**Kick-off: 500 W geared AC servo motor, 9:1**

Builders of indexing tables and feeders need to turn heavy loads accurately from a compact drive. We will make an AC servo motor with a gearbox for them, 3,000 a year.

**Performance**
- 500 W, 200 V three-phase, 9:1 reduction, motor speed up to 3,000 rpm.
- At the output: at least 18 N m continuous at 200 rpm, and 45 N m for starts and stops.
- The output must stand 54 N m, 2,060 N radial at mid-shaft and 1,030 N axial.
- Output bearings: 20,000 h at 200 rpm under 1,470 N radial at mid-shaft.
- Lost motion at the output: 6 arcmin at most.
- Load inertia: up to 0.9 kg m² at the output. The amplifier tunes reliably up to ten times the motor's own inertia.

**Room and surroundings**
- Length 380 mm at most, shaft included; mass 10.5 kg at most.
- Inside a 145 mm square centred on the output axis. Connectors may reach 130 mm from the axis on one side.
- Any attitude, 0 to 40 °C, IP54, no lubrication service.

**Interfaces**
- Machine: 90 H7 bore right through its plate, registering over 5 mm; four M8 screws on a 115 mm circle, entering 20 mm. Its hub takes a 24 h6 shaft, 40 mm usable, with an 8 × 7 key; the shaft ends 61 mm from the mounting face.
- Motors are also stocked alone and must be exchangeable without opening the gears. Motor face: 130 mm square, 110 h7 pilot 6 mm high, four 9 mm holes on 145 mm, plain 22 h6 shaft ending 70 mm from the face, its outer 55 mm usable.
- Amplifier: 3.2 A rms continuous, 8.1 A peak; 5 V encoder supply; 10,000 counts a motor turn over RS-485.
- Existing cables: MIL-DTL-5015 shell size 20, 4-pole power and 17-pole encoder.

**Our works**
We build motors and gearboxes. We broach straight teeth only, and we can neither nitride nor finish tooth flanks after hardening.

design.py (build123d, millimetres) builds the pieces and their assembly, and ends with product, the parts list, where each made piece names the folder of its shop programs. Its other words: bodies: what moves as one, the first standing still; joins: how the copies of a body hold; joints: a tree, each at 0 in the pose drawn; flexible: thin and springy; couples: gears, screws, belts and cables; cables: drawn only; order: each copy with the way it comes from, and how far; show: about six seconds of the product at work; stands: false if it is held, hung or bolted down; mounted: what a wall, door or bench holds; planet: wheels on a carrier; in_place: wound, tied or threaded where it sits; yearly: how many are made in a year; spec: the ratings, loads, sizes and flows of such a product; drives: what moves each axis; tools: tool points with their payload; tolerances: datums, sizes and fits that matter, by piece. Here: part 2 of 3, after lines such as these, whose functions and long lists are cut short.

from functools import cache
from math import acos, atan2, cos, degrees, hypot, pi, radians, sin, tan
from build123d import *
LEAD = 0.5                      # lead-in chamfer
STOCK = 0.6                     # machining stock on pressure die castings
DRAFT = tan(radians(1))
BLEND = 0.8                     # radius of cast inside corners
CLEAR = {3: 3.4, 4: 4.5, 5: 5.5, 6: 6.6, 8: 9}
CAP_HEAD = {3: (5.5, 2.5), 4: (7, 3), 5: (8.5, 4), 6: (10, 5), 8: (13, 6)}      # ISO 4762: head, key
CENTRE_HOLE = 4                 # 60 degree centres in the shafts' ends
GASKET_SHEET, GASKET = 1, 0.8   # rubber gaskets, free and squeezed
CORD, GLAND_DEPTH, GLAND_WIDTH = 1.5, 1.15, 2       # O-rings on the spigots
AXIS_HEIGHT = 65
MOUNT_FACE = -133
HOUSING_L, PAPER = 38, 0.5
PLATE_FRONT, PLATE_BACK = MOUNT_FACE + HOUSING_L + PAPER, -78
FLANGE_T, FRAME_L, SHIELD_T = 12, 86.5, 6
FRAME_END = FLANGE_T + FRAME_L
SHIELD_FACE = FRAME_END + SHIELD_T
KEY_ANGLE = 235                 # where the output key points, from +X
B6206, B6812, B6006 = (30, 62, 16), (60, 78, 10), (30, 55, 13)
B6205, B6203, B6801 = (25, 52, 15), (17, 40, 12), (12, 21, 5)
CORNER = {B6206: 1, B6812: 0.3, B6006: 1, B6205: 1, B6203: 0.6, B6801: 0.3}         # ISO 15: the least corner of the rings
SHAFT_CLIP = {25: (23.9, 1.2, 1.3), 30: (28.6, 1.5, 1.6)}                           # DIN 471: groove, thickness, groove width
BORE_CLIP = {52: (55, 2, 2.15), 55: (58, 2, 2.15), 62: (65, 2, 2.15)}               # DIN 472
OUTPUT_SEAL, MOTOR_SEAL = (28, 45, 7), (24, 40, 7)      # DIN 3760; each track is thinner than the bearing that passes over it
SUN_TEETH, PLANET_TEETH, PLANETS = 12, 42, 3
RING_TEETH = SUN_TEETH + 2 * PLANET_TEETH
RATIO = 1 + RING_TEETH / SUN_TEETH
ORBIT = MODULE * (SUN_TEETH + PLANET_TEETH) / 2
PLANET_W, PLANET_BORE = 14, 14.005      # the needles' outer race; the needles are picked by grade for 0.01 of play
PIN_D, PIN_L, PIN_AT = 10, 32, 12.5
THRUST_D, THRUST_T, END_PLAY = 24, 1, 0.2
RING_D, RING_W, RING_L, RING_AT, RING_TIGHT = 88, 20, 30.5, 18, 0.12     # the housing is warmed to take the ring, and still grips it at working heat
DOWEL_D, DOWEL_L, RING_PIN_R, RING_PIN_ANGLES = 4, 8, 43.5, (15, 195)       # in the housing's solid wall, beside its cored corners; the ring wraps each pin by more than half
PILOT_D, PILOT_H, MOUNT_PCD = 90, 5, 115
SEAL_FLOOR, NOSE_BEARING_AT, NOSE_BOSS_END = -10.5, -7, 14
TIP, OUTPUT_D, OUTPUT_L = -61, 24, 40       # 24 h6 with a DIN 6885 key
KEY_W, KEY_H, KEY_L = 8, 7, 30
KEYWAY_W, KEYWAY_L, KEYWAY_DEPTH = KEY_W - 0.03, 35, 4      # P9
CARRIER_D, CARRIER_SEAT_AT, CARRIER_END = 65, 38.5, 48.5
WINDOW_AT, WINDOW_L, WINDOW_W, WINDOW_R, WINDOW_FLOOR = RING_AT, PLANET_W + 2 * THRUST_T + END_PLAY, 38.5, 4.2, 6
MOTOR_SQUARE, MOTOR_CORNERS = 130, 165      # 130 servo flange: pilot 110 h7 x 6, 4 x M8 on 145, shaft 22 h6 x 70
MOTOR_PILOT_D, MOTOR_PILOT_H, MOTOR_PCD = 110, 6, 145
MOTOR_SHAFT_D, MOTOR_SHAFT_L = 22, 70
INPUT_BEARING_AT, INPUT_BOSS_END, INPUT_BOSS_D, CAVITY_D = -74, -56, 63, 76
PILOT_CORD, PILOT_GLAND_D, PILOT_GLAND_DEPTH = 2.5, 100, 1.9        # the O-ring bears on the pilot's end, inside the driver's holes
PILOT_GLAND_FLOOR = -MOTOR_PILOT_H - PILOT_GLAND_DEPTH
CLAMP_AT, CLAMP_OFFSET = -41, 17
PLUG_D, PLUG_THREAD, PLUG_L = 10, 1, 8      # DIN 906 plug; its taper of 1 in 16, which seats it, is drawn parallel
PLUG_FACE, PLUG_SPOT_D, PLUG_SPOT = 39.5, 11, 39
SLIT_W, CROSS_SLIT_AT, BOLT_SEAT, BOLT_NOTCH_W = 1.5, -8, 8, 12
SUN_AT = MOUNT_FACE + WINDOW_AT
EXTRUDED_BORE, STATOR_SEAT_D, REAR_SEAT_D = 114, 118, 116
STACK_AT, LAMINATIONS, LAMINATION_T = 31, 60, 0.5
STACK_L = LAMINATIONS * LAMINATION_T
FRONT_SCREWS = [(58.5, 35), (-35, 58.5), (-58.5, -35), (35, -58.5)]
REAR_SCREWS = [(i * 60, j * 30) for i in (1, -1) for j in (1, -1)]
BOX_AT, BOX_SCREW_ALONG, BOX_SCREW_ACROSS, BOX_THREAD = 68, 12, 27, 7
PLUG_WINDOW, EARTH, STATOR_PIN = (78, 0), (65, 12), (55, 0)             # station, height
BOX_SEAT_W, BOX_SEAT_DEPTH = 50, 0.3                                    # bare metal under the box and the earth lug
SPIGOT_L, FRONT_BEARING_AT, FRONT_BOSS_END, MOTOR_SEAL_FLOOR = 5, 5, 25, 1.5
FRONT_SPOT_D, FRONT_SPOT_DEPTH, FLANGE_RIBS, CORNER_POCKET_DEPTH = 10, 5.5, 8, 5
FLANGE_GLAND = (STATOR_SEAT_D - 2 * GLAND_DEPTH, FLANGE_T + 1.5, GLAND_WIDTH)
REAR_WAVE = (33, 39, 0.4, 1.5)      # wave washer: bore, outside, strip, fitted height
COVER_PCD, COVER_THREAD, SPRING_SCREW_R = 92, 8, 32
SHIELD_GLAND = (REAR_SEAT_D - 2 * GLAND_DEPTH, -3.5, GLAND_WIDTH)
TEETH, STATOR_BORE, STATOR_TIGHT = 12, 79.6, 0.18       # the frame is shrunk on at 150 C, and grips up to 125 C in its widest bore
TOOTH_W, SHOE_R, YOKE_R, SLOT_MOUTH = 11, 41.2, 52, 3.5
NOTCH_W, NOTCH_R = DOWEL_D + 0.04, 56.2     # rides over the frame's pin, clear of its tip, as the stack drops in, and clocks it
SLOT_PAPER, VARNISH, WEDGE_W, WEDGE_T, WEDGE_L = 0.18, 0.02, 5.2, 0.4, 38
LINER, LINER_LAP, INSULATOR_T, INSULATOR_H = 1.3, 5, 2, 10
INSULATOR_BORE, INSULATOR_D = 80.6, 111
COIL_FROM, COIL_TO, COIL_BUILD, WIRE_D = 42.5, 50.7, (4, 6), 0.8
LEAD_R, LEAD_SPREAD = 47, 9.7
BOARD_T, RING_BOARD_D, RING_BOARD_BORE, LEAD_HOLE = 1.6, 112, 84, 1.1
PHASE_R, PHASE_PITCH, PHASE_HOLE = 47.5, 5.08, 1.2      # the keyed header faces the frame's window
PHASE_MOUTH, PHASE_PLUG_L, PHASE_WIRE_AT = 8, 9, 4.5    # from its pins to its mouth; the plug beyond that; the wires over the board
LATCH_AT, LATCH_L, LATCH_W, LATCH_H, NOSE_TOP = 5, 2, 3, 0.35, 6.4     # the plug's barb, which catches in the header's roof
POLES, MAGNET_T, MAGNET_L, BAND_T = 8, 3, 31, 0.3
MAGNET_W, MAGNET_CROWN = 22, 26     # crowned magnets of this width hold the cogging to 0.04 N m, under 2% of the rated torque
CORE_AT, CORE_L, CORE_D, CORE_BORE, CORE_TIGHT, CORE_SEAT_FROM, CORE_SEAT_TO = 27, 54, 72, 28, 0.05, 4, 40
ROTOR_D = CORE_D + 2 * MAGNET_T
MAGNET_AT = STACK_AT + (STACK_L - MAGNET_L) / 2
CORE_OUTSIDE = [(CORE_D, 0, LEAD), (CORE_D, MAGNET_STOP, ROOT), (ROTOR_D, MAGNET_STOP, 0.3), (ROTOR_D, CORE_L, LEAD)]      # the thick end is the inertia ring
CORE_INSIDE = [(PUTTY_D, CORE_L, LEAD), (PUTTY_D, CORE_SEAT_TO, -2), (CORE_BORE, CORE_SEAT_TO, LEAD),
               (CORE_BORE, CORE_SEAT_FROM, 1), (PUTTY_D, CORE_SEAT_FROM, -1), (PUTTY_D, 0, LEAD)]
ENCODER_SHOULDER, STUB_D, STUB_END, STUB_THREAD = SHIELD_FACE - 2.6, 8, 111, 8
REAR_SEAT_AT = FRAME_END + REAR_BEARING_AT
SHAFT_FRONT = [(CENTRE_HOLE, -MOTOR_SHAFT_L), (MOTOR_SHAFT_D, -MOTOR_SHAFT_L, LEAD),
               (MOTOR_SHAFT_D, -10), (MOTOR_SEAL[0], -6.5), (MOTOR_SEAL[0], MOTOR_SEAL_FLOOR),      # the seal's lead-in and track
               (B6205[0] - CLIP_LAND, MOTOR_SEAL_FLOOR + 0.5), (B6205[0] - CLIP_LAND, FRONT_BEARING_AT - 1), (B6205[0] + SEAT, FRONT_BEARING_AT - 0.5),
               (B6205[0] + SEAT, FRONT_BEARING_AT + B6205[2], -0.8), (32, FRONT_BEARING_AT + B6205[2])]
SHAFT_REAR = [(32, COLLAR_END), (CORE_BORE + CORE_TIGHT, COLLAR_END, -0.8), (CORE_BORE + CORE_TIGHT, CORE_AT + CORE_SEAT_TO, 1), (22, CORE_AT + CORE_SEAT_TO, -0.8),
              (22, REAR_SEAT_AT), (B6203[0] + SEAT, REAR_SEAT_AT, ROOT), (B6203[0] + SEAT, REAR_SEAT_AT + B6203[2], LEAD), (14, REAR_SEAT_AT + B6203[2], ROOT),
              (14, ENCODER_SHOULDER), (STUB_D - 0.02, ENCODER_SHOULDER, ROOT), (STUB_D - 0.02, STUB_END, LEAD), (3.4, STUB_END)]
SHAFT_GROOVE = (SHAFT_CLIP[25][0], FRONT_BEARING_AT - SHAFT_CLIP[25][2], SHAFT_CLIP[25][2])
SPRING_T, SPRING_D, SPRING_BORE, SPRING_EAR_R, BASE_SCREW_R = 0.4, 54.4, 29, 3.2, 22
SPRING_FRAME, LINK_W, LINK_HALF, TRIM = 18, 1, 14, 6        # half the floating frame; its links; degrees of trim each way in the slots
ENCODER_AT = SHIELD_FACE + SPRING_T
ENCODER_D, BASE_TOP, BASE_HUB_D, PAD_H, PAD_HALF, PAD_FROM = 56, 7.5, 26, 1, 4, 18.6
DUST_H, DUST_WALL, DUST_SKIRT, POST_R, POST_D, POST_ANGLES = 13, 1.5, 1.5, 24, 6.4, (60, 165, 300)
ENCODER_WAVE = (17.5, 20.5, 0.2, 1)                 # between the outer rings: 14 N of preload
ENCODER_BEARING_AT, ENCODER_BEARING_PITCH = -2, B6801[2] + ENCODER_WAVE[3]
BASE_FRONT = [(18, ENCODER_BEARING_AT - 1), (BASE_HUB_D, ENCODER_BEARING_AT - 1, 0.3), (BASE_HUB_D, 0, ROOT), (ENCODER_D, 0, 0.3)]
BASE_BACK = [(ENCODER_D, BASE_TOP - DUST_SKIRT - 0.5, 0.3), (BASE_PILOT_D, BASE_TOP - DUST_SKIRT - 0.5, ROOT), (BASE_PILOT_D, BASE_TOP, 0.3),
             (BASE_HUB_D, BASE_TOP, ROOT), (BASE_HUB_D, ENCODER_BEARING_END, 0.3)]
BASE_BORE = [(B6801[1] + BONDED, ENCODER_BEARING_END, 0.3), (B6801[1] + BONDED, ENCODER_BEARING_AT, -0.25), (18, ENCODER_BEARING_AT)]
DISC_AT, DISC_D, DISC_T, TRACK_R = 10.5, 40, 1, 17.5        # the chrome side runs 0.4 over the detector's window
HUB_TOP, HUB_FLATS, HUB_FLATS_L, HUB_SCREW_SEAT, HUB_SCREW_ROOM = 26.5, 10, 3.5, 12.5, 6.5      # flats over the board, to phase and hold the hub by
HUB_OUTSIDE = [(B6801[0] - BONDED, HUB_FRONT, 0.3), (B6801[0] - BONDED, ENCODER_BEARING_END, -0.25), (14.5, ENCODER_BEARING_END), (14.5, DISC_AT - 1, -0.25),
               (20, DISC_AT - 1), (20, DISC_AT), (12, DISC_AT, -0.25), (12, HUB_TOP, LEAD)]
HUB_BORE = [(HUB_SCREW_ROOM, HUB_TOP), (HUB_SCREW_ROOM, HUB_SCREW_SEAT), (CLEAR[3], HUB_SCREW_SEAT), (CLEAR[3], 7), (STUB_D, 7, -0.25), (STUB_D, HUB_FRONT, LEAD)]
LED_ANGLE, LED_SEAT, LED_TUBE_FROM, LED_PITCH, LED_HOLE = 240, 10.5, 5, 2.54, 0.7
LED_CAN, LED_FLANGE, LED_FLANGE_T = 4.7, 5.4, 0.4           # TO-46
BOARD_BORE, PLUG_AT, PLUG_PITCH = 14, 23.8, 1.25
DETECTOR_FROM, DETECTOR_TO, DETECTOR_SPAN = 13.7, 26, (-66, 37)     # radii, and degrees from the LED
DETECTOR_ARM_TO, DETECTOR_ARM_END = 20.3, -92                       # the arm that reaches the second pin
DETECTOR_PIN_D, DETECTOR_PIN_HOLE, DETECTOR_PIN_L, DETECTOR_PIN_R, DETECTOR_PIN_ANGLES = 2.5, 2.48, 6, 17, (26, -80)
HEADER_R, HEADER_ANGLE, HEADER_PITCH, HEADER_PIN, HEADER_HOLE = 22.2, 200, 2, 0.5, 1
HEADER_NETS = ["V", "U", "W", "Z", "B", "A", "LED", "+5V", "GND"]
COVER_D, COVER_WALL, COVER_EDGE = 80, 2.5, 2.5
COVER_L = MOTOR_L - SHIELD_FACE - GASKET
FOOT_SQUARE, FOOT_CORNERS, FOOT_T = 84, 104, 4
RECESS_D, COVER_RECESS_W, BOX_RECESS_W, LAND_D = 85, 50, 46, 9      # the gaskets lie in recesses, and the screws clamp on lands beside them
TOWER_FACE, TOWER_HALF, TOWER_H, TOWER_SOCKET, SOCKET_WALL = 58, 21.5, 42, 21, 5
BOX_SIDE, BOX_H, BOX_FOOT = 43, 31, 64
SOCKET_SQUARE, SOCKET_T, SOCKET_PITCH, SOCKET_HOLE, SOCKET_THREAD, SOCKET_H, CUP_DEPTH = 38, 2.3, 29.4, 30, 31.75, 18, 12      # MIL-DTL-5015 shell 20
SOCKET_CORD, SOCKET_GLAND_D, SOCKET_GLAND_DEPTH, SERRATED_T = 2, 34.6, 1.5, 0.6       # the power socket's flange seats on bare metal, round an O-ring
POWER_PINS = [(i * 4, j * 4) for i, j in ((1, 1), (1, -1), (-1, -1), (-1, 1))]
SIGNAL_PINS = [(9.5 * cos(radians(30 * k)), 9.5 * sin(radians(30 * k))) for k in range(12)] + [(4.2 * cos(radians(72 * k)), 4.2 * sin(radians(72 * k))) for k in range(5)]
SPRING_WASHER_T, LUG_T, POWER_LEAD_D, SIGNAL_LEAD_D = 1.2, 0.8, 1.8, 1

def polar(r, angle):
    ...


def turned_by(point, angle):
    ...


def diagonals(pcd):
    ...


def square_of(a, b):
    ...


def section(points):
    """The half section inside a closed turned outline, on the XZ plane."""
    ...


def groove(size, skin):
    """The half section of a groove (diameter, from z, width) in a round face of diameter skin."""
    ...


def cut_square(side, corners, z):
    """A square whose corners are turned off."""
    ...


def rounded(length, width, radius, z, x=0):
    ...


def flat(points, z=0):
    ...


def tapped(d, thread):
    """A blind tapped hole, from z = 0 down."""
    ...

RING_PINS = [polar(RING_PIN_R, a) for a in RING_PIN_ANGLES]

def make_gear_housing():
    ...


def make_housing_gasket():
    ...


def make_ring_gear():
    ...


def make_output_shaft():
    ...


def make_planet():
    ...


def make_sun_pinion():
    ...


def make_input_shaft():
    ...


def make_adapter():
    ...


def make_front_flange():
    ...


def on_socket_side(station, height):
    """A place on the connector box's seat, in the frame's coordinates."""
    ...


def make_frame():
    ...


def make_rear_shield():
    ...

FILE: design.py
def make_motor_shaft():
    with BuildPart() as shaft:
        revolve(section([(0, 0.866 * CENTRE_HOLE - MOTOR_SHAFT_L), *SHAFT_FRONT, *SHAFT_REAR, (0, STUB_END - 0.866 * 3.4)]), Axis.Z)
        revolve(groove(SHAFT_GROOVE, B6205[0]), Axis.Z, mode=Mode.SUBTRACT)
        with Locations((0, 0, STUB_END)):
            add(tapped(3, STUB_THREAD), mode=Mode.SUBTRACT)
    return shaft.part


def make_rotor_core():
    with BuildPart() as core:
        revolve(section(CORE_OUTSIDE + CORE_INSIDE), Axis.Z)
    return core.part


def across(u, off):
    """A point u out along the first tooth, and off short of the middle of the slot after it."""
    return u, (u * sin(pi / TEETH) - off) / cos(pi / TEETH)


def other_side(points):
    """Their images beyond the middle of that slot."""
    return [turned_by((u, -v), 360 / TEETH) for u, v in points[::-1]]


def slot(inset, mouth=None):
    """The winding slot after the first tooth, inset from the iron; with a mouth of that width it is open to the bore."""
    side = [(SHOE_R + inset, TOOTH_W / 2 + inset), (YOKE_R - inset, TOOTH_W / 2 + inset)]
    if mouth:
        side, tip = [across(SHOE_R - 5, mouth / 2), across(SHOE_R + inset, mouth / 2), *side], []
    else:
        tip = [across(SHOE_R + inset, 0)]
    return [*side, across(YOKE_R - inset, 0), *other_side(side), *tip]


def make_lamination():
    with BuildPart() as lamination:
        with BuildSketch():
            Circle((STATOR_SEAT_D + STATOR_TIGHT) / 2)
            Circle(STATOR_BORE / 2, mode=Mode.SUBTRACT)
            with PolarLocations(0, TEETH):
                Polygon(*slot(0, SLOT_MOUTH), align=None, mode=Mode.SUBTRACT)
            with Locations((NOTCH_R, 0)):
                Rectangle(NOTCH_W, NOTCH_W, align=(Align.MIN, Align.CENTER), mode=Mode.SUBTRACT)
        extrude(amount=LAMINATION_T)
    return lamination.part


def make_insulator():
    """Lies on the stack's end (z = 0); a collar reaches into each slot, over the paper."""
    lean, on_paper, mouth = DRAFT * INSULATOR_H, SLOT_PAPER + 2 * VARNISH, WEDGE_W + 0.2
    liner = loft([flat(slot(on_paper)), flat(slot(on_paper + 0.05), -LINER_LAP)], ruled=True)
    room = [loft([flat(slot(LINER, mouth)), flat(slot(LINER - off, mouth + 2 * off), z)], ruled=True) for off, z in ((0.05, -LINER_LAP), (lean, INSULATOR_H))]
    guard = loft([flat([(INSULATOR_BORE / 2 + off, -8 + off), (COIL_FROM - 0.4 - off, -8 + off), (COIL_FROM - 0.4 - off, 8 - off), (INSULATOR_BORE / 2 + off, 8 - off)], z)
                  for off, z in ((0.1, 1), (0.1 + lean, INSULATOR_H - 1))], ruled=True)
    twelve = lambda r, z: flat([polar(r / cos(pi / TEETH), (k + 0.5) * 360 / TEETH) for k in range(TEETH)], z)
    with BuildPart() as insulator:
        loft([twelve(COIL_TO + 2.2, 0), twelve(COIL_TO + 2.2 - lean, INSULATOR_H)], ruled=True)
        loft([twelve(COIL_TO + 0.4, INSULATOR_T), twelve(COIL_TO + 0.4 + lean, INSULATOR_H)], ruled=True, mode=Mode.SUBTRACT)
        revolve(section([(INSULATOR_BORE, 0), (INSULATOR_D, 0), (INSULATOR_D, INSULATOR_T), (INSULATOR_BORE, INSULATOR_T)]), Axis.Z)
        Cone(INSULATOR_BORE / 2, INSULATOR_BORE / 2 + 0.05, INSULATOR_T, align=(Align.CENTER, Align.CENTER, Align.MIN), mode=Mode.SUBTRACT)
        with PolarLocations(0, TEETH):
            add([liner, guard])
        for half in room:
            with PolarLocations(0, TEETH):
                add(half, mode=Mode.SUBTRACT)
    return insulator.part


def make_slot_paper():
    with BuildPart() as paper:
        with BuildSketch():
            Polygon(*slot(VARNISH), align=None)
            Polygon(*slot(VARNISH + SLOT_PAPER, SLOT_MOUTH), align=None, mode=Mode.SUBTRACT)
        extrude(amount=STACK_L)
    return paper.part


def make_slot_wedge():
    """z = 0 at its middle. Its head lies on the paper, and its web stands between the two coils."""
    under = SHOE_R + SLOT_PAPER + 2 * VARNISH
    side = [across(under, WEDGE_W / 2), across(under + WEDGE_T, WEDGE_W / 2), across(under + WEDGE_T, WEDGE_T / 2), across(COIL_TO, WEDGE_T / 2)]
    with BuildPart() as wedge:
        with BuildSketch():
            Polygon(*side, *other_side(side), across(under, 0), align=None)
        extrude(amount=WEDGE_L / 2, both=True)
    return wedge.part


def make_coil():
    """48 turns on the first tooth, z = 0 at the middle of the stack; both ends rise through the connection board."""
    wide, long = TOOTH_W + 2 * LINER + 0.1, STACK_L + 2 * INSULATOR_T + 0.1
    with BuildPart() as coil:
        for r, build in zip((COIL_FROM, COIL_TO), COIL_BUILD):
            with BuildSketch(Plane.YZ.offset(r)):
                RectangleRounded(wide + 2 * build, long + 2 * build, build + 0.5)
        loft(ruled=True)
        with BuildSketch(Plane.YZ):
            Rectangle(wide, long)
        extrude(amount=YOKE_R, mode=Mode.SUBTRACT)
        with BuildSketch(Plane.XY.offset(long / 2 + 2)):
            with Locations((LEAD_R, LEAD_SPREAD), (LEAD_R, -LEAD_SPREAD)):
                Circle(WIRE_D / 2)
        extrude(amount=INSULATOR_H - INSULATOR_T + BOARD_T - 1)
    return coil.part


COIL_PADS = [[turned_by((LEAD_R, side * LEAD_SPREAD), 360 / TEETH * k) for side in (-1, 1)] for k in range(TEETH)]
PHASE_PADS = [(PHASE_R, PHASE_PITCH * k) for k in (-1, 0, 1)]


def make_connection_board():
    with BuildPart() as board:
        with BuildSketch():
            Circle(RING_BOARD_D / 2)
            Circle(RING_BOARD_BORE / 2, mode=Mode.SUBTRACT)
            with Locations(*[p for pair in COIL_PADS for p in pair]):
                Circle(LEAD_HOLE / 2, mode=Mode.SUBTRACT)
            with Locations(*PHASE_PADS):
                Circle(PHASE_HOLE / 2, mode=Mode.SUBTRACT)
        extrude(amount=BOARD_T)
    return board.part


def make_magnet():
    """Centred on +X."""
    with BuildPart() as magnet:
        with BuildSketch():
            with Locations((ROTOR_D / 2 - MAGNET_CROWN, 0)):
                Circle(MAGNET_CROWN)
            Rectangle(ROTOR_D, MAGNET_W, align=(Align.MIN, Align.CENTER), mode=Mode.INTERSECT)
            Circle(CORE_D / 2 + 0.05, mode=Mode.SUBTRACT)
        extrude(amount=MAGNET_L)
        chamfer(magnet.edges().group_by(Axis.Z)[-1].filter_by(GeomType.CIRCLE).sort_by(SortBy.RADIUS)[-1], LEAD)
    return magnet.part


def make_magnet_band():
    """The yarn runs straight from crown to crown."""
    with BuildPart() as band:
        for r, mode in ((MAGNET_CROWN + BAND_T, Mode.ADD), (MAGNET_CROWN + VARNISH, Mode.SUBTRACT)):
            with BuildSketch():
                RegularPolygon(ROTOR_D / 2 - MAGNET_CROWN, POLES)
                offset(amount=r)
            extrude(amount=MAGNET_L, mode=mode)
    return band.part


# ================================================================ encoder
def make_encoder_shaft():
    with BuildPart() as hub:
        revolve(section(HUB_OUTSIDE + HUB_BORE), Axis.Z)
        with BuildSketch(Plane.XY.offset(HUB_TOP)):
            Circle(HUB_FLATS)
            Rectangle(3 * HUB_FLATS, HUB_FLATS, mode=Mode.SUBTRACT)
        extrude(amount=-HUB_FLATS_L, mode=Mode.SUBTRACT)
    return hub.part


POSTS = [polar(POST_R, a) for a in POST_ANGLES]
BASE_SCREWS = [(BASE_SCREW_R, 0), (-BASE_SCREW_R, 0)]
SPRING_SCREWS = [(0, SPRING_SCREW_R), (0, -SPRING_SCREW_R)]
DETECTOR_PINS = [polar(DETECTOR_PIN_R, LED_ANGLE + a) for a in DETECTOR_PIN_ANGLES]


def make_encoder_base():
    with BuildPart() as base:
        revolve(section(BASE_FRONT + BASE_BACK + BASE_BORE), Axis.Z)
        # the front is relieved, so that the spring touches it at two pads only
        with BuildSketch():
            Circle(ENCODER_D)
            Rectangle(3 * ENCODER_D, 2 * PAD_HALF, mode=Mode.SUBTRACT)
            Circle(PAD_FROM)
            Circle(BASE_HUB_D / 2 + 1, mode=Mode.SUBTRACT)
        extrude(amount=PAD_H, mode=Mode.SUBTRACT)
        with Locations(*POSTS, *BASE_SCREWS):
            Hole(1.5)
        with Locations(*DETECTOR_PINS):
            Hole(DETECTOR_PIN_HOLE / 2)
    return base.part


def make_encoder_spring():
    """A floating frame on four slim links. The base's two links bend along X and the shield's two along Y, so the encoder follows
    the shaft's run-out and end float, and cannot turn. The shield's ears have arc slots, to trim the phase."""
    slots = [Edge.make_circle(SPRING_SCREW_R, start_angle=a - TRIM, end_angle=a + TRIM) for a in (90, 270)]
    with BuildPart() as spring:
        with BuildSketch():
            Circle(SPRING_D / 2)
            for start, width in ((SPRING_FRAME, BASE_SCREW_R - LINK_W / 2 - SPRING_FRAME), (BASE_SCREW_R + LINK_W / 2, SPRING_D)):
                with PolarLocations(start, 4):
                    RectangleRounded(width, 2 * LINK_HALF, 0.5, align=(Align.MIN, Align.CENTER), mode=Mode.SUBTRACT)
            with Locations(*BASE_SCREWS):
                Circle(SPRING_EAR_R)
            with PolarLocations(BASE_SCREW_R, 2, 90):
                Rectangle(SPRING_SCREW_R - BASE_SCREW_R, 2 * SPRING_EAR_R, align=(Align.MIN, Align.CENTER))
            for arc in slots:
                SlotArc(arc, 2 * SPRING_EAR_R)
                SlotArc(arc, CLEAR[3], mode=Mode.SUBTRACT)
            Circle(SPRING_BORE / 2, mode=Mode.SUBTRACT)
            with Locations(*BASE_SCREWS):
                Circle(CLEAR[3] / 2, mode=Mode.SUBTRACT)
        extrude(amount=SPRING_T)
    return spring.part


def make_dust_ring():
    """Stands on the base round the disc, carries the board, and holds the LED over the track."""
    lean, up = 2 * DRAFT * DUST_H, (Align.CENTER, Align.CENTER, Align.MIN)
    with BuildPart() as ring:
        revolve(section([(ENCODER_D - lean, -DUST_SKIRT), (ENCODER_D, DUST_H), (ENCODER_D - 2 * DUST_WALL - lean, DUST_H), (ENCODER_D - 2 * DUST_WALL + 0.05, -DUST_SKIRT)]), Axis.Z)
        with Locations(*POSTS):
            Cone(POST_D / 2, POST_D / 2 + lean / 2, DUST_H, align=up)
            Cone(CLEAR[3] / 2 + lean / 2, CLEAR[3] / 2, DUST_H, align=up, mode=Mode.SUBTRACT)
        with Locations(Rot(0, 0, LED_ANGLE)):
            with Locations((TRACK_R, 0, DUST_H - DUST_WALL)):
                Box(ENCODER_D / 2 - TRACK_R - 1, 6, DUST_WALL, align=(Align.MIN, Align.CENTER, Align.MIN))
            with Locations((TRACK_R, 0, LED_TUBE_FROM)):
                Cone(3.9, 4.3, DUST_H - LED_TUBE_FROM, align=up)
                Cone(LED_CAN / 2 + 0.13, LED_CAN / 2 + 0.03, LED_SEAT - LED_TUBE_FROM, align=up, mode=Mode.SUBTRACT)
            with Locations((TRACK_R, 0, LED_SEAT)):
                Cone(LED_FLANGE / 2 + 0.15, LED_FLANGE / 2 + 0.25, DUST_H - LED_SEAT, align=up, mode=Mode.SUBTRACT)
    return ring.part


LED_PADS = [turned_by((TRACK_R, side * LED_PITCH / 2), LED_ANGLE) for side in (-1, 1)]
HEADER_ROW = [HEADER_PITCH * ((len(HEADER_NETS) - 1) / 2 - k) for k in range(len(HEADER_NETS))]
HEADER_PINS = [turned_by((HEADER_R, y), HEADER_ANGLE) for y in HEADER_ROW]


def make_encoder_board():
    with BuildPart() as board:
        with BuildSketch():
            Circle(ENCODER_D / 2)
            Circle(BOARD_BORE / 2, mode=Mode.SUBTRACT)
            with Locations(*POSTS):
                Circle(1.6, mode=Mode.SUBTRACT)
            with Locations(*LED_PADS):
                Circle(LED_HOLE / 2, mode=Mode.SUBTRACT)
            with Locations(*HEADER_PINS):
                Circle(HEADER_HOLE / 2, mode=Mode.SUBTRACT)
        extrude(amount=BOARD_T)
    return board.part


def make_detector_board():
    """Lies under the disc, round the base's hub, with +X toward the LED. Two pins, in a hole and a slot, set it on the tracks."""
    hole, long_hole = [polar(DETECTOR_PIN_R, a) for a in DETECTOR_PIN_ANGLES]
    fan = lambda r, start, end: Face(Wire([arc := Edge.make_circle(r, start_angle=start, end_angle=end), Edge.make_line(arc @ 1, (0, 0)), Edge.make_line((0, 0), arc @ 0)]))
    with BuildPart() as board:
        with BuildSketch() as sector:
            add([fan(DETECTOR_TO, *DETECTOR_SPAN), fan(DETECTOR_ARM_TO, DETECTOR_ARM_END, 0)])
            Circle(DETECTOR_FROM, mode=Mode.SUBTRACT)
            fillet([v for v in sector.vertices() if abs(v.Y) > 1], 1)
            with Locations(hole):
                Circle(DETECTOR_PIN_D / 2 + 0.025, mode=Mode.SUBTRACT)
            with Locations(long_hole):
                SlotCenterToCenter(0.6, DETECTOR_PIN_D + 0.05, rotation=90 + sum(DETECTOR_PIN_ANGLES) / 2, mode=Mode.SUBTRACT)
        extrude(amount=BOARD_T)
    return board.part


# ================================================================ covers and gaskets
def cover_foot(inset, z):
    with BuildSketch(Plane.XY.offset(z)) as sketch:
        add(cut_square(FOOT_SQUARE - 2 * inset, FOOT_CORNERS - 2 * inset, 0))
    return sketch.sketch


def tower(inset, z0, z1, face):
    """The hollow block that carries the socket, with draft."""
    return loft([rounded(face - off - 10, 2 * (TOWER_HALF - inset - off), 3 - inset / 2, z, (face - off + 10) / 2) for off, z in ((0, z0), (DRAFT * (z1 - z0), z1))], ruled=True, mode=Mode.PRIVATE)


def cast_land():
    """Stands a gasket's thickness under a foot."""
    return Solid.make_cone(LAND_D / 2, LAND_D / 2 - 0.2, GASKET, Plane((0, 0, -STOCK), z_dir=(0, 0, -1)))


@cache
def cover_casting():
    lean, bore = 2 * DRAFT * COVER_L, COVER_D - 2 * COVER_WALL
    outer, inner = tower(0, -STOCK, TOWER_H, TOWER_FACE + 1.1), tower(COVER_WALL, -STOCK, TOWER_H - COVER_WALL, TOWER_FACE - SOCKET_WALL + 0.4)
    with BuildPart() as casting:
        revolve(section([(0, 0), (COVER_D, 0), (COVER_D - lean, COVER_L, -COVER_EDGE), (0, COVER_L)]), Axis.Z)
        loft([cover_foot(0, -STOCK), cover_foot(0.15, FOOT_T)], ruled=True)
        fillet(casting.edges(Select.NEW).filter_by(GeomType.CIRCLE), BLEND)
        add(outer)
        fillet([e for e in casting.edges(Select.NEW) if e.bounding_box().size.Z > TOWER_H / 2], 0.7)
        with Locations(*diagonals(COVER_PCD)):
            add(cast_land())
        revolve(section([(0, -STOCK), (bore, -STOCK), (bore - lean, COVER_L - COVER_WALL, -1.5), (0, COVER_L - COVER_WALL)]), Axis.Z, mode=Mode.SUBTRACT)
        add(inner.fillet(1, inner.edges().group_by(Axis.Z)[-1]), mode=Mode.SUBTRACT)
    return casting.part


SOCKET_SCREWS = square_of(SOCKET_PITCH / 2, SOCKET_PITCH / 2)
ON_TOWER = Plane((TOWER_FACE, 0, TOWER_SOCKET), x_dir=(0, 1, 0), z_dir=(1, 0, 0)).location

def make_encoder_cover():
    with BuildPart() as cover:
        add(cover_casting())
        split(bisect_by=Plane.XY.offset(-GASKET))
        with BuildSketch():
            Circle(RECESS_D / 2)
            with PolarLocations(0, 2, angular_range=180):
                Rectangle(2 * FOOT_SQUARE, COVER_RECESS_W)
        extrude(amount=-GASKET, mode=Mode.SUBTRACT)
        with Locations(*diagonals(COVER_PCD)):
            Hole(CLEAR[4] / 2)
        with Locations(ON_TOWER):
            Box(100, 100, 5, align=(Align.CENTER, Align.CENTER, Align.MIN), mode=Mode.SUBTRACT)
            Hole(SOCKET_HOLE / 2, SOCKET_WALL + 3)
            with Locations(*SOCKET_SCREWS):
                Hole(1.5, SOCKET_WALL + 3)
    return cover.part


def make_cover_gasket():
    with BuildPart() as gasket:
        with BuildSketch():
            Circle(FOOT_SQUARE / 2)
            add(rounded(TOWER_FACE - 10, 2 * TOWER_HALF + 2, 3, 0, (TOWER_FACE + 10) / 2))
            Circle(COVER_D / 2 - COVER_WALL, mode=Mode.SUBTRACT)
            add(rounded(TOWER_FACE - SOCKET_WALL - 10, 2 * (TOWER_HALF - COVER_WALL), 2, 0, (TOWER_FACE - SOCKET_WALL + 10) / 2), mode=Mode.SUBTRACT)
        extrude(amount=GASKET_SHEET)
    return gasket.part


BOX_HOLES = square_of(BOX_SCREW_ACROSS, BOX_SCREW_ALONG)
BOX_ROOM = BOX_SIDE - 2 * COVER_WALL


@cache
def box_casting():
    lean, top, ceiling = 2 * DRAFT * BOX_H, BOX_H + STOCK, BOX_H - SOCKET_WALL
    with BuildPart() as casting:
        loft([rounded(BOX_SIDE, BOX_SIDE, 4, 0), rounded(BOX_SIDE - lean, BOX_SIDE - lean, 4, top)], ruled=True)
        loft([rounded(BOX_FOOT, BOX_SIDE + 3, 4, -STOCK), rounded(BOX_FOOT - 0.3, BOX_SIDE + 2.7, 4, FOOT_T)], ruled=True)
        fillet([e for e in casting.edges().filter_by_position(Axis.Z, FOOT_T, FOOT_T) if max(abs(e.center().X), abs(e.center().Y)) < BOX_SIDE / 2], 0.8)
        with Locations(*BOX_HOLES):
            add(cast_land())
        room = loft([rounded(BOX_ROOM, BOX_ROOM, 3, -STOCK), rounded(BOX_ROOM - 1.6 * lean, BOX_ROOM - 1.6 * lean, 3, ceiling)], ruled=True, mode=Mode.PRIVATE)
        add(room.fillet(1, room.edges().group_by(Axis.Z)[-1]), mode=Mode.SUBTRACT)
        with Locations((0, 0, ceiling - 1)):
            Cone(SOCKET_HOLE / 2 + 0.35, SOCKET_HOLE / 2, top - ceiling + 1, align=(Align.CENTER, Align.CENTER, Align.MIN), mode=Mode.SUBTRACT)
    return casting.part


def make_connector_box():
    with BuildPart() as box:
        add(box_casting())
        split(bisect_by=Plane.XY.offset(BOX_H), keep=Keep.BOTTOM)
        split(bisect_by=Plane.XY.offset(-GASKET))
        Box(BOX_RECESS_W, BOX_FOOT, GASKET, align=(Align.CENTER, Align.CENTER, Align.MAX), mode=Mode.SUBTRACT)
        with Locations(*BOX_HOLES):
            Hole(CLEAR[4] / 2)
        with Locations((0, 0, BOX_H)):
            Hole(SOCKET_GLAND_D / 2, SOCKET_GLAND_DEPTH)
        with Locations(*[(*p, BOX_H) for p in SOCKET_SCREWS]):
            Hole(1.5, SOCKET_WALL + 1)
    return box.part


def make_box_gasket():
    with BuildPart() as gasket:
        with BuildSketch():
            RectangleRounded(BOX_RECESS_W - 0.6, BOX_SIDE + 3, 4)
            RectangleRounded(BOX_ROOM, BOX_ROOM, 2, mode=Mode.SUBTRACT)
        extrude(amount=GASKET_SHEET)
    return gasket.part


# ================================================================ bought parts
def tube(bore, outside, length, edge=0):
    with BuildPart() as part:
        revolve(section([(bore, 0, edge), (outside, 0, edge), (outside, length, edge), (bore, length, edge)]), Axis.Z)
    return part.part


def inner_ring(size):
    bore, outside, width = size
    land, edge = bore + 0.32 * (outside - bore), CORNER[size]
    with BuildPart() as ring:
        revolve(section([(bore, 0, edge), (land, 0), (land, width), (bore, width, edge)]), Axis.Z)
    return ring.part


def outer_ring(size):
    """With its balls and shields."""
    bore, outside, width = size
    land, rim, edge = bore + 0.32 * (outside - bore) + 0.1, bore + 0.72 * (outside - bore), CORNER[size]
    with BuildPart() as ring:
        revolve(section([(land, 0.3), (rim, 0.3), (rim, 0), (outside, 0, edge), (outside, width, edge), (rim, width), (rim, width - 0.3), (land, width - 0.3)]), Axis.Z)
    return ring.part


def shaft_clip(d):
    """DIN 471."""
    seat, thickness, _ = SHAFT_CLIP[d]
    with BuildPart() as clip:
        with BuildSketch():
            Circle(seat / 2 + 3)
            with Locations((seat / 2 + 2.4, 2.6), (seat / 2 + 2.4, -2.6)):
                Circle(2.2)
                Circle(1, mode=Mode.SUBTRACT)
            Circle(seat / 2, mode=Mode.SUBTRACT)
            Rectangle(d, 1.4, align=(Align.MIN, Align.CENTER), mode=Mode.SUBTRACT)
        extrude(amount=thickness)
    return clip.part


def bore_clip(d):
    """DIN 472."""
    seat, thickness, _ = BORE_CLIP[d]
    with BuildPart() as clip:
        with BuildSketch():
            Circle(seat / 2)
            Circle(seat / 2 - 4.5, mode=Mode.SUBTRACT)
            Rectangle(d, 12, align=(Align.MIN, Align.CENTER), mode=Mode.SUBTRACT)
            with Locations((seat / 2 - 5.2, 7.5), (seat / 2 - 5.2, -7.5)):
                Circle(2.8)
                Circle(1.25, mode=Mode.SUBTRACT)
        extrude(amount=thickness)
    return clip.part


def lip_seal(size):
    """Its lip presses 0.3 into the shaft and faces +Z; grease lies between that and the dust lip. Its rubber jacket is 0.2 over the bore."""
    shaft, outside, width = size[0], size[1] + 0.2, size[2]
    with BuildPart() as seal:
        revolve(section([(shaft + 1.5, 0), (outside, 0, LEAD), (outside, width, LEAD), (outside - 3, width), (outside - 3, 1.5), (shaft + 4, 1.5),
                         (shaft + 4, width - 1), (shaft + 1.5, width - 1), (shaft - 0.6, width - 2), (shaft + 1.5, width - 4), (shaft + 1.5, 1.5), (shaft - 0.1, 0.5)]), Axis.Z)
    return seal.part


def o_ring(bore, cord):
    with BuildPart() as ring:
        Torus((bore + cord) / 2, cord / 2)
    return ring.part


def pin(d, length):
    with BuildPart() as part:
        revolve(section([(0, 0), (d, 0, min(d / 8, 0.4)), (d, length, min(d / 8, 0.4)), (0, length)]), Axis.Z)
    return part.part


@cache
def cap_screw(d, length):
    head, key = CAP_HEAD[d]
    with BuildPart() as screw:
        revolve(section([(0, -length), (d, -length, min(0.12 * d, 0.6)), (d, 0), (head, 0), (head, d, 0.09 * d), (0, d)]), Axis.Z)
        with BuildSketch(Plane.XY.offset(d)):
            RegularPolygon(key / 2, 6, major_radius=False)
        extrude(amount=-0.55 * d, mode=Mode.SUBTRACT)
        if d == 8:      # knurled head
            with BuildSketch(Plane.XY.offset(1)):
                Circle(head)
                Polygon(*[polar(head / 2 - 0.02 - 0.08 * (k % 2), 4.5 * k) for k in range(80)], align=None, mode=Mode.SUBTRACT)
            extrude(amount=d, mode=Mode.SUBTRACT)
    return screw.part


def make_plug():
    with BuildPart() as plug:
        revolve(section([(0, -PLUG_L), (PLUG_D, -PLUG_L, 0.6), (PLUG_D, 0, 0.6), (0, 0)]), Axis.Z)
        with BuildSketch():
            RegularPolygon(2.5, 6, major_radius=False, rotation=30)
        extrude(amount=-3.2, mode=Mode.SUBTRACT)
    return plug.part


def make_key():
    with BuildPart() as key:
        Box(KEY_H, KEY_W, KEY_L, align=(Align.MIN, Align.CENTER, Align.MIN))
        chamfer(key.edges().filter_by(Axis.Z), 0.3)
    return key.part


def wave_washer(bore, outside, strip, height):
    """Three waves, drawn 0.15 into what lies on each side: it presses."""
    rise = (height + 0.3 - strip) / 2
    edge = lambda d, z: Edge.make_spline([Vector(*polar(d / 2, a), z + height / 2 + rise * cos(radians(3 * a))) for a in range(0, 360, 10)], periodic=True)
    rims = [edge(d, z * strip / 2) for d, z in ((bore, -1), (outside, -1), (outside, 1), (bore, 1))]
    with BuildPart() as washer:
        add(Solid(Shell([Face.make_surface_from_curves(a, b) for a, b in zip(rims, rims[1:] + rims[:1])])).fix())
    return washer.part


def make_led():
    """A TO-46 can with a glass lens that makes the beam parallel."""
    with BuildPart() as led:
        revolve(section([(0, 0), (LED_FLANGE, 0), (LED_FLANGE, LED_FLANGE_T), (LED_CAN, LED_FLANGE_T), (LED_CAN, 3.6), (4, 3.6), (4, 5.2, -1.5), (0, 5.2)]), Axis.Z)
        with BuildSketch():
            with Locations((0, LED_PITCH / 2), (0, -LED_PITCH / 2)):
                Circle(0.225)
        extrude(amount=LED_SEAT + LED_FLANGE_T - DUST_H - BOARD_T - 1)
    return led.part


def make_header():
    """Stands on its solder tails; the pins rise through the encoder board."""
    up = (Align.CENTER, Align.CENTER, Align.MIN)
    with BuildPart() as header:
        with Locations((0, 0, 0.8)):
            Box(HEADER_PITCH, HEADER_PITCH * len(HEADER_NETS), 1.5, align=up)
        for k, y in enumerate(HEADER_ROW):
            with Locations((0, y, 0)):
                Box(HEADER_PIN, HEADER_PIN, DUST_H + 1, align=up)
            with Locations((1 if k % 2 else -1, y, 0)):
                Box(2, HEADER_PIN, HEADER_PIN, align=up)
    return header.part


def plug_nose():
    """The section that plug and header share, on the header's mouth; its cut corner lets the plug in one way only."""
    with BuildSketch(Plane.YZ.offset(PHASE_MOUTH)) as nose:
        Polygon((-6.8, 0.8), (6.8, 0.8), (6.8, NOSE_TOP - 1.5), (5.3, NOSE_TOP), (-6.8, NOSE_TOP), align=None)
    return nose.sketch


def make_phase_header():
    """z = 0 on the board, over its middle pin; the mouth looks toward +X."""
    with BuildPart() as header:
        with Locations((PHASE_MOUTH, 0, 0)):
            Box(PHASE_MOUTH + 1.2, 3 * PHASE_PITCH, 7.25, align=(Align.MAX, Align.CENTER, Align.MIN))
        extrude(plug_nose(), -6.5, mode=Mode.SUBTRACT)
        with Locations((LATCH_AT - LATCH_L / 2, 0, NOSE_TOP)):
            Box(LATCH_L + 0.2, LATCH_W + 0.4, 2, mode=Mode.SUBTRACT)
        with BuildSketch():
            with GridLocations(1, PHASE_PITCH, 1, 3):
                Rectangle(0.8, 0.8)
        extrude(amount=-BOARD_T - 1)
    return header.part


def make_phase_plug():
    """As it sits in the header."""
    with BuildPart() as plug:
        extrude(plug_nose(), -6.5)
        with BuildSketch(Plane.XZ):
            Polygon((LATCH_AT - LATCH_L, NOSE_TOP), (LATCH_AT, NOSE_TOP), (LATCH_AT, NOSE_TOP + LATCH_H), align=None)
        extrude(amount=LATCH_W / 2, both=True)
        with Locations((PHASE_MOUTH, 0, 0.3)):
            Box(PHASE_PLUG_L, 14.2, 11, align=(Align.MIN, Align.CENTER, Align.MIN))
    return plug.part


def socket(pins, pin_d):
    """A box-mounting receptacle; z = 0 under its flange, solder cups toward -Z."""
    with BuildPart() as part:
        with BuildSketch():
            RectangleRounded(SOCKET_SQUARE, SOCKET_SQUARE, 3)
            with Locations(*SOCKET_SCREWS):
                Circle(1.6, mode=Mode.SUBTRACT)
        extrude(amount=SOCKET_T)
        revolve(section([(0, -7), (SOCKET_HOLE - 1, -7, LEAD), (SOCKET_HOLE - 1, 1), (SOCKET_THREAD, 1), (SOCKET_THREAD, SOCKET_T + SOCKET_H, 0.8),
                         (27, SOCKET_T + SOCKET_H), (27, 6), (0, 6)]), Axis.Z)
        with BuildSketch(Plane.XY.offset(-CUP_DEPTH)):
            with Locations(*pins):
                Circle(pin_d / 2)
        extrude(amount=CUP_DEPTH + 15)
        with Locations((0, 13.2, 6)):
            Box(2, 2, 12, align=(Align.CENTER, Align.CENTER, Align.MIN))        # polarising key
    return part.part


def make_socket_gasket():
    with BuildPart() as gasket:
        with BuildSketch():
            RectangleRounded(SOCKET_SQUARE, SOCKET_SQUARE, 3)
            Circle(SOCKET_HOLE / 2, mode=Mode.SUBTRACT)
            with Locations(*SOCKET_SCREWS):
                Circle(1.6, mode=Mode.SUBTRACT)
        extrude(amount=GASKET_SHEET)
    return gasket.part


def make_earth_lug():
    with BuildPart() as lug:
        with BuildSketch():
            Circle(4)
            Rectangle(4, 12, align=(Align.CENTER, Align.MAX))
            Circle(2.15, mode=Mode.SUBTRACT)
        extrude(amount=LUG_T)
        with Locations((0, -9, 0)):
            Box(4, 6, 3.4, align=(Align.CENTER, Align.CENTER, Align.MIN))       # crimp barrel
    return lug.part


# ================================================================ assembly
UNIT = Plane((0, 0, AXIS_HEIGHT), x_dir=(0, 1, 0), z_dir=(1, 0, 0)).location
FLIP = Rot(180, 0, 0)
PLANET_ANGLES = [KEY_ANGLE + 360 / PLANETS * k for k in range(PLANETS)]
PLANET_AT = MOUNT_FACE + WINDOW_AT + THRUST_T + END_PLAY / 2
STACK_END = STACK_AT + STACK_L
COVER_AT = SHIELD_FACE + GASKET
ENCODER_BOARD_AT = ENCODER_AT + BASE_TOP + DUST_H
SQUEEZE = (GASKET_SHEET - GASKET) / 2


def at(station, point=(0, 0), turn=0):
    """A place on the unit: a station on the axis, a point across it, and a turn about it."""
    return UNIT * Pos(*point, station) * Rot(0, 0, turn)


def spot(place, x=0, y=0, z=0):
    return [round(v, 2) for v in (place * Pos(x, y, z)).position]


ON_BOX = at(FLANGE_T) * on_socket_side(BOX_AT, 0) * Pos(0, 0, GASKET)
POWER_SOCKET = ON_BOX * Pos(0, 0, BOX_H)
ON_HEADER = at(STACK_END + INSULATOR_H + BOARD_T, PHASE_PADS[1])
SIGNAL_SOCKET = at(COVER_AT) * ON_TOWER * Pos(0, 0, GASKET)
ON_EARTH = at(FLANGE_T) * on_socket_side(*EARTH)
TOWARD_VIEWER = Rot(0, -90, 0)

if __name__ == "__main__":
    planet, lamination, insulator, coil, magnet = make_planet(), make_lamination(), make_insulator(), make_coil(), make_magnet()
    planet_pin, dowel, thrust_washer = pin(PIN_D, PIN_L), pin(DOWEL_D, DOWEL_L), tube(PIN_D + 0.1, THRUST_D, THRUST_T)
    needle_cage, spring_washer, serrated_washer = tube(PIN_D + 0.02, PLANET_BORE - 0.02, 13, 0.3), tube(4.1, 7, SPRING_WASHER_T), tube(3.2, 6, SERRATED_T)
    slot_paper, slot_wedge, detector_pin = make_slot_paper(), make_slot_wedge(), pin(DETECTOR_PIN_D, DETECTOR_PIN_L)
    clip_30, small_inner, small_outer = shaft_clip(30), inner_ring(B6801), outer_ring(B6801)
    assembly = Compound(children=[
        at(MOUNT_FACE) * make_gear_housing(),  # Gear housing-1
        at(MOUNT_FACE + HOUSING_L) * make_housing_gasket(),  # Housing gasket-1
        at(0) * make_adapter(),  # Adapter-1
        *[at(PLATE_BACK, p) * cap_screw(8, 30) for p in diagonals(MOUNT_PCD)],  # Housing screw
        at(CLAMP_AT, (-PLUG_FACE, -CLAMP_OFFSET)) * TOWARD_VIEWER * make_plug(),  # Access plug-1
        at(MOUNT_FACE + RING_AT) * make_ring_gear(),  # Ring gear-1
        *[at(MOUNT_FACE + RING_AT, p) * dowel for p in RING_PINS],  # Ring pin
        at(MOUNT_FACE, turn=KEY_ANGLE) * make_output_shaft(),  # Output shaft-1
        at(MOUNT_FACE + TIP + 1, polar(OUTPUT_D / 2 - KEYWAY_DEPTH, KEY_ANGLE), KEY_ANGLE) * make_key(),  # Output key-1
        at(MOUNT_FACE + SEAL_FLOOR - OUTPUT_SEAL[2]) * lip_seal(OUTPUT_SEAL),  # Output seal-1
        at(MOUNT_FACE + NOSE_BEARING_AT) * outer_ring(B6206),  # Nose bearing outer-1
        at(MOUNT_FACE + NOSE_BEARING_AT) * inner_ring(B6206),  # Nose bearing inner-1
        at(MOUNT_FACE + NOSE_BEARING_AT - SHAFT_CLIP[30][1]) * clip_30,  # Shaft circlip-1
        at(MOUNT_FACE + NOSE_BEARING_AT + B6206[2]) * bore_clip(62),  # Housing circlip-1
        at(MOUNT_FACE + CARRIER_SEAT_AT) * outer_ring(B6812),  # Carrier bearing outer-1
        at(MOUNT_FACE + CARRIER_SEAT_AT) * inner_ring(B6812),  # Carrier bearing inner-1
        *[at(PLANET_AT, polar(ORBIT, a), a - KEY_ANGLE * RING_TEETH / PLANET_TEETH) * planet for a in PLANET_ANGLES],  # Planet
        *[at(MOUNT_FACE + PIN_AT, polar(ORBIT, a)) * planet_pin for a in PLANET_ANGLES],  # Planet pin
        *[at(PLANET_AT + 0.5, polar(ORBIT, a)) * needle_cage for a in PLANET_ANGLES],  # Needle cage
        *[at(z, polar(ORBIT, a)) * thrust_washer for a in PLANET_ANGLES for z in (MOUNT_FACE + WINDOW_AT, MOUNT_FACE + WINDOW_AT + WINDOW_L - THRUST_T)],  # Thrust washer
        at(SUN_AT, turn=KEY_ANGLE * RATIO + 180 / SUN_TEETH) * make_sun_pinion(),  # Sun pinion-1
        at(CLAMP_AT) * make_input_shaft(),  # Input shaft-1
        at(CLAMP_AT, (-BOLT_SEAT, -CLAMP_OFFSET)) * TOWARD_VIEWER * cap_screw(6, 20),  # Clamp bolt-1
        at(INPUT_BEARING_AT) * outer_ring(B6006),  # Input bearing outer-1
        at(INPUT_BEARING_AT) * inner_ring(B6006),  # Input bearing inner-1
        at(INPUT_BEARING_AT - SHAFT_CLIP[30][1]) * clip_30,  # Shaft circlip-2
        at(INPUT_BEARING_AT + B6006[2]) * bore_clip(55),  # Adapter circlip-1
        at(PILOT_GLAND_FLOOR + PILOT_GLAND_DEPTH / 2) * o_ring(PILOT_GLAND_D - 2 * PILOT_CORD, PILOT_CORD),  # Pilot O-ring-1
        at(0) * make_front_flange(),  # Front flange-1
        *[at(FLANGE_T, p) * cap_screw(8, 25) for p in diagonals(MOTOR_PCD)],  # Motor screw
        *[at(FRONT_SPOT_DEPTH, p) * FLIP * cap_screw(5, 16) for p in FRONT_SCREWS],  # Flange screw, thread lock
        at(FLANGE_GLAND[1] + GLAND_WIDTH / 2) * o_ring(115.5, CORD),  # Front O-ring-1
        at(FLANGE_T) * make_frame(),  # Motor frame-1
        at(FRAME_END + SHIELD_GLAND[1] + GLAND_WIDTH / 2) * o_ring(113.5, CORD),  # Rear O-ring-1
        at(FRAME_END) * make_rear_shield(),  # Rear shield-1
        *[at(SHIELD_FACE, p) * spring_washer for p in REAR_SCREWS],  # Spring washer
        *[at(SHIELD_FACE + SPRING_WASHER_T, p) * cap_screw(4, 16) for p in REAR_SCREWS],  # Shield screw
        *[at(STACK_AT + LAMINATION_T * k) * lamination for k in range(LAMINATIONS)],  # Stator lamination
        *[at(STACK_AT, turn=360 / TEETH * k) * slot_paper for k in range(TEETH)],  # Slot paper
        *[place * insulator for place in (at(STACK_AT) * FLIP, at(STACK_END))],  # Stator insulator
        *[at(STACK_AT + STACK_L / 2, turn=360 / TEETH * k) * coil for k in range(TEETH)],  # Stator coil
        *[at(STACK_AT + STACK_L / 2, turn=360 / TEETH * k) * slot_wedge for k in range(TEETH)],  # Slot wedge
        at(STACK_END + INSULATOR_H) * make_connection_board(),  # Connection board-1
        ON_HEADER * make_phase_header(),  # Phase header-1
        ON_HEADER * make_phase_plug(),  # Phase plug-1
        at(FLANGE_T) * on_socket_side(*STATOR_PIN) * Pos(0, 0, -DOWEL_L) * dowel,  # Stator pin-1
        at(0) * make_motor_shaft(),  # Motor shaft-1
        at(CORE_AT) * make_rotor_core(),  # Rotor core-1
        *[at(MAGNET_AT, turn=360 / POLES * k) * magnet for k in range(POLES)],  # Rotor magnet
        at(MAGNET_AT) * make_magnet_band(),  # Magnet band-1
        at(MOTOR_SEAL_FLOOR) * FLIP * lip_seal(MOTOR_SEAL),  # Motor seal-1
        at(FRONT_BEARING_AT) * outer_ring(B6205),  # Front bearing outer-1
        at(FRONT_BEARING_AT) * inner_ring(B6205),  # Front bearing inner-1
        at(FRONT_BEARING_AT - SHAFT_CLIP[25][1]) * shaft_clip(25),  # Motor shaft circlip-1
        at(FRONT_BEARING_AT + B6205[2]) * bore_clip(52),  # Flange circlip-1
        at(REAR_SEAT_AT) * outer_ring(B6203),  # Rear bearing outer-1
        at(REAR_SEAT_AT) * inner_ring(B6203),  # Rear bearing inner-1
        at(REAR_SEAT_AT + B6203[2]) * wave_washer(*REAR_WAVE),  # Wave washer-1
        at(SHIELD_FACE) * make_encoder_spring(),  # Encoder spring-1
        at(ENCODER_AT) * make_encoder_base(),  # Encoder base-1
        *[at(SHIELD_FACE, p) * FLIP * cap_screw(3, 6) for p in BASE_SCREWS],  # Spring screw, thread lock
        *[at(ENCODER_AT, p) * cap_screw(3, 6) for p in SPRING_SCREWS],  # Spring screw, thread lock
        *[at(ENCODER_AT + ENCODER_BEARING_AT + ENCODER_BEARING_PITCH * k) * small_outer for k in range(2)],  # Encoder bearing outer
        *[at(ENCODER_AT + ENCODER_BEARING_AT + ENCODER_BEARING_PITCH * k) * small_inner for k in range(2)],  # Encoder bearing inner
        at(ENCODER_AT + ENCODER_BEARING_AT + B6801[2]) * wave_washer(*ENCODER_WAVE),  # Encoder wave washer-1
        at(ENCODER_AT) * make_encoder_shaft(),  # Encoder shaft-1
        at(ENCODER_AT + HUB_SCREW_SEAT) * cap_screw(3, 12),  # Encoder shaft screw, thread lock-1
        at(ENCODER_AT + DISC_AT) * tube(12.1, DISC_D, DISC_T, 0.2),  # Code disc-1
        *[at(ENCODER_AT + BASE_TOP + BOARD_T - DETECTOR_PIN_L, p) * detector_pin for p in DETECTOR_PINS],  # Detector pin
        at(ENCODER_AT + BASE_TOP, turn=LED_ANGLE) * make_detector_board(),  # Detector board-1
        at(ENCODER_AT + BASE_TOP + BOARD_T, polar(HEADER_R, HEADER_ANGLE), HEADER_ANGLE) * make_header(),  # Detector header-1
        at(ENCODER_AT + BASE_TOP) * make_dust_ring(),  # Dust ring-1
        at(ENCODER_AT + BASE_TOP + LED_SEAT + LED_FLANGE_T, polar(TRACK_R, LED_ANGLE), LED_ANGLE) * FLIP * make_led(),  # Encoder LED-1
        at(ENCODER_BOARD_AT) * make_encoder_board(),  # Encoder board-1
        *[at(ENCODER_BOARD_AT + BOARD_T, p) * cap_screw(3, 20) for p in POSTS],  # Board screw, thread lock
        at(SHIELD_FACE - SQUEEZE) * make_cover_gasket(),  # Cover gasket-1
        at(COVER_AT) * make_encoder_cover(),  # Encoder cover-1
        *[at(COVER_AT + FOOT_T, p) * cap_screw(4, 10) for p in diagonals(COVER_PCD)],  # Cover screw, thread lock
        ON_BOX * Pos(0, 0, -GASKET - SQUEEZE) * make_box_gasket(),  # Box gasket-1
        ON_BOX * make_connector_box(),  # Connector box-1
        *[ON_BOX * Pos(*p, FOOT_T) * cap_screw(4, 10) for p in BOX_HOLES],  # Cover screw, thread lock
        POWER_SOCKET * Pos(0, 0, -SOCKET_GLAND_DEPTH / 2) * o_ring(SOCKET_HOLE - 1, SOCKET_CORD),  # Socket O-ring-1
        SIGNAL_SOCKET * Pos(0, 0, -GASKET - SQUEEZE) * make_socket_gasket(),  # Socket gasket-1
        POWER_SOCKET * socket(POWER_PINS, 2.4),  # Power socket-1
        SIGNAL_SOCKET * socket(SIGNAL_PINS, 1.6),  # Encoder socket-1
        *[POWER_SOCKET * Pos(*p, SOCKET_T) * serrated_washer for p in SOCKET_SCREWS],  # Serrated washer
        *[place * Pos(*p, SOCKET_T) * cap_screw(3, 8) for place in (POWER_SOCKET * Pos(0, 0, SERRATED_T), SIGNAL_SOCKET) for p in SOCKET_SCREWS],  # Socket screw, thread lock
        ON_EARTH * Rot(0, 0, -90) * make_earth_lug(),  # Earth lug-1
        ON_EARTH * Pos(0, 0, LUG_T) * spring_washer,  # Spring washer-5
        ON_EARTH * Pos(0, 0, LUG_T + SPRING_WASHER_T) * cap_screw(4, 8),  # Earth screw-1
    ])


# ================================================================ product
def copies(name, count):
    return [f"{name}-{k + 1}" for k in range(count)]


def made(name, material, finish):
    return {name: {"folder": name.lower().replace(" ", "_"), "material": material, "finish": finish}}


def bought(name, sold_as, finish, **more):
    return {name: {"bought": sold_as, "finish": finish, **more}}


def bearing(name, sold_as, grams):
    # one bought unit in two pieces; balls, cage and shields are drawn with the outer ring
    return bought(f"{name} outer", sold_as, "steel", grams=round(0.7 * grams)) | bought(f"{name} inner", sold_as, "steel", grams=round(0.3 * grams))


def rings(name, k=1):
    return [f"{name} outer-{k}", f"{name} inner-{k}"]


def put(what, way, travel):
    return {"put": [what] if isinstance(what, str) else what, "from": way, "travel": travel}


SILVER, BLACK = "#bdbcb5 paint", "#18181a paint"
FRONT, BACK, NEAR, FAR = [-1, 0, 0], [1, 0, 0], [0, -1, 0], [0, 1, 0]
STACK, COILS, MAGNETS = copies("Stator lamination", LAMINATIONS), copies("Stator coil", TEETH), copies("Rotor magnet", POLES)
PAPERS, WEDGES = copies("Slot paper", TEETH), copies("Slot wedge", TEETH)
SHAFT_MIDDLE = spot(at(MOUNT_FACE + TIP + OUTPUT_L / 2))
outward = lambda angle: [0, *(round(v, 4) for v in polar(1, angle))]
lead = lambda d, finish, *points: {"d": d, "finish": finish, "through": [["frame", p, way] for p, way in points]}
inside = lambda station, across, height: spot(at(station, (across, height)))

# Service loops, 75 long, let the connector box stand aside while plug and earth screw go in: control points in the box's coordinates
PLUG_WIRES = [(PHASE_PITCH * k, STACK_END + INSULATOR_H + BOARD_T + PHASE_WIRE_AT - BOX_AT,
               PHASE_R + PHASE_MOUTH + PHASE_PLUG_L - (MOTOR_SQUARE / 2 - BOX_SEAT_DEPTH + GASKET)) for k in (-1, 0, 1)]
PHASE_LOOPS = [[PLUG_WIRES[0], (-5, 9, 26), (-23, -17, 11), (-11, -27, -4), (4, -23, -6), (20, -1, 3), (-4, -4, 7)],
               [PLUG_WIRES[1], (0, 9, 34), (-21, -8, 19), (-12, -19, 6), (3, -19, 4), (11, -5, 7), (-4, 4, -6)],
               [PLUG_WIRES[2], (5, 9, 27), (20, -11, 21), (12, -23, 17), (-2, -21, 14), (-13, -12, 9), (4, 4, -3)]]
EARTH_LOOP = [(3, -3, 0.9), (-23, -3, 1), (-8, -35, 21), (23, -18, 9), (37, -6, 3), (6, 17, 8), (4, -4, 5)]
# The loop over the encoder board lets the cover stand aside while the plug goes in: from the plug along the axis, across it, and the lead's way
SIGNAL_LOOP = [(0, 0, FAR), (5, 5, BACK), (10, 0, NEAR), (9, -30, NEAR), (13, -34, BACK), (17, -30, FAR), (15, 2, FAR)]


def to_power_cup(loop, k):
    curve = Bezier(*[(ON_BOX * Pos(*p)).position for p in loop], (POWER_SOCKET * Pos(*POWER_PINS[k], -CUP_DEPTH)).position)
    return [([round(v, 2) for v in curve @ (step / 12)], [round(v, 2) for v in curve % (step / 12)]) for step in range(13)]


def to_signal_cup(k):
    loop = [(inside(ENCODER_BOARD_AT + BOARD_T + 1 + along, PLUG_AT + 2 + across, PLUG_PITCH * (k - 2)), way) for along, across, way in SIGNAL_LOOP]
    return [*loop, (spot(SIGNAL_SOCKET, *SIGNAL_PINS[5 - k], -CUP_DEPTH), [-0.4, 1, 0])]


product = {
    "name": "AC servo motor 500 W with 9:1 planetary reducer",
    "yearly": 3000,
    "pieces": {
        **made("Gear housing", "aluminium A380", SILVER),
        **made("Adapter", "aluminium A356", "#c9c8c3 paint"),
        **made("Housing gasket", "card", "dark grey plastic"),      # oil-proof gasket paper
        **made("Ring gear", "alloy steel 42CrMo4", "steel"),
        **made("Output shaft", "alloy steel 42CrMo4", "steel"),
        **made("Planet", "case-hardening steel 16MnCr5", "steel"),
        **made("Sun pinion", "case-hardening steel 16MnCr5", "steel"),
        **made("Input shaft", "steel C45", "steel"),
        **made("Front flange", "aluminium A380", BLACK),
        **made("Motor frame", "aluminium 6063-T6", BLACK),
        **made("Rear shield", "aluminium A380", BLACK),
        **made("Encoder cover", "aluminium A380", "#3c3b3d paint"),
        **made("Connector box", "aluminium A380", BLACK),
        **made("Cover gasket", "rubber NBR", "black rubber"),
        **made("Box gasket", "rubber NBR", "black rubber"),
        **made("Stator lamination", "electrical steel M400-50A", "steel"),
        **made("Stator insulator", "PBT-GF30 V0", "#e6dcc0 plastic"),
        **made("Connection board", "FR4", "green plastic"),
        **made("Motor shaft", "steel C45", "steel"),
        **made("Rotor core", "steel C45", "steel"),
        **made("Encoder shaft", "stainless steel 303", "stainless steel"),
        **made("Encoder base", "aluminium 6061-T6", "aluminium"),
        **made("Dust ring", "PBT-GF30 V0", "black plastic"),
        **made("Encoder board", "FR4", "green plastic"),
        **made("Detector board", "FR4", "green plastic"),
        "Encoder spring": {"folder": "encoder_spring", "material": "stainless spring steel 301", "finish": "stainless steel", "flexible": True},
        # the motor's two and the carrier's thin one have C3 clearance, the others normal; those in the motor and the encoder are shielded, greased for life and preloaded
        **bearing("Nose bearing", "deep groove ball bearing 6206 30x62x16", 200),
        **bearing("Carrier bearing", "deep groove ball bearing 6812 C3 60x78x10", 105),
        **bearing("Input bearing", "sealed deep groove ball bearing 6006-2RS 30x55x13", 116),
        **bearing("Front bearing", "BEARING 6205", 128),
        **bearing("Rear bearing", "BEARING 6203", 65),
        **bearing("Encoder bearing", "BEARING 6801", 6),
        **bought("Needle cage", "needle roller and cage K10x14x13, needles graded in steps of 0.002", "steel", grams=5),      # drawn as a plain sleeve
        **bought("Thrust washer", "hardened thrust washer AS1024 10x24x1", "steel", grams=3),
        **bought("Planet pin", "ground bearing-steel roller pin 10h6x32, 60 HRC", "steel", grams=20),
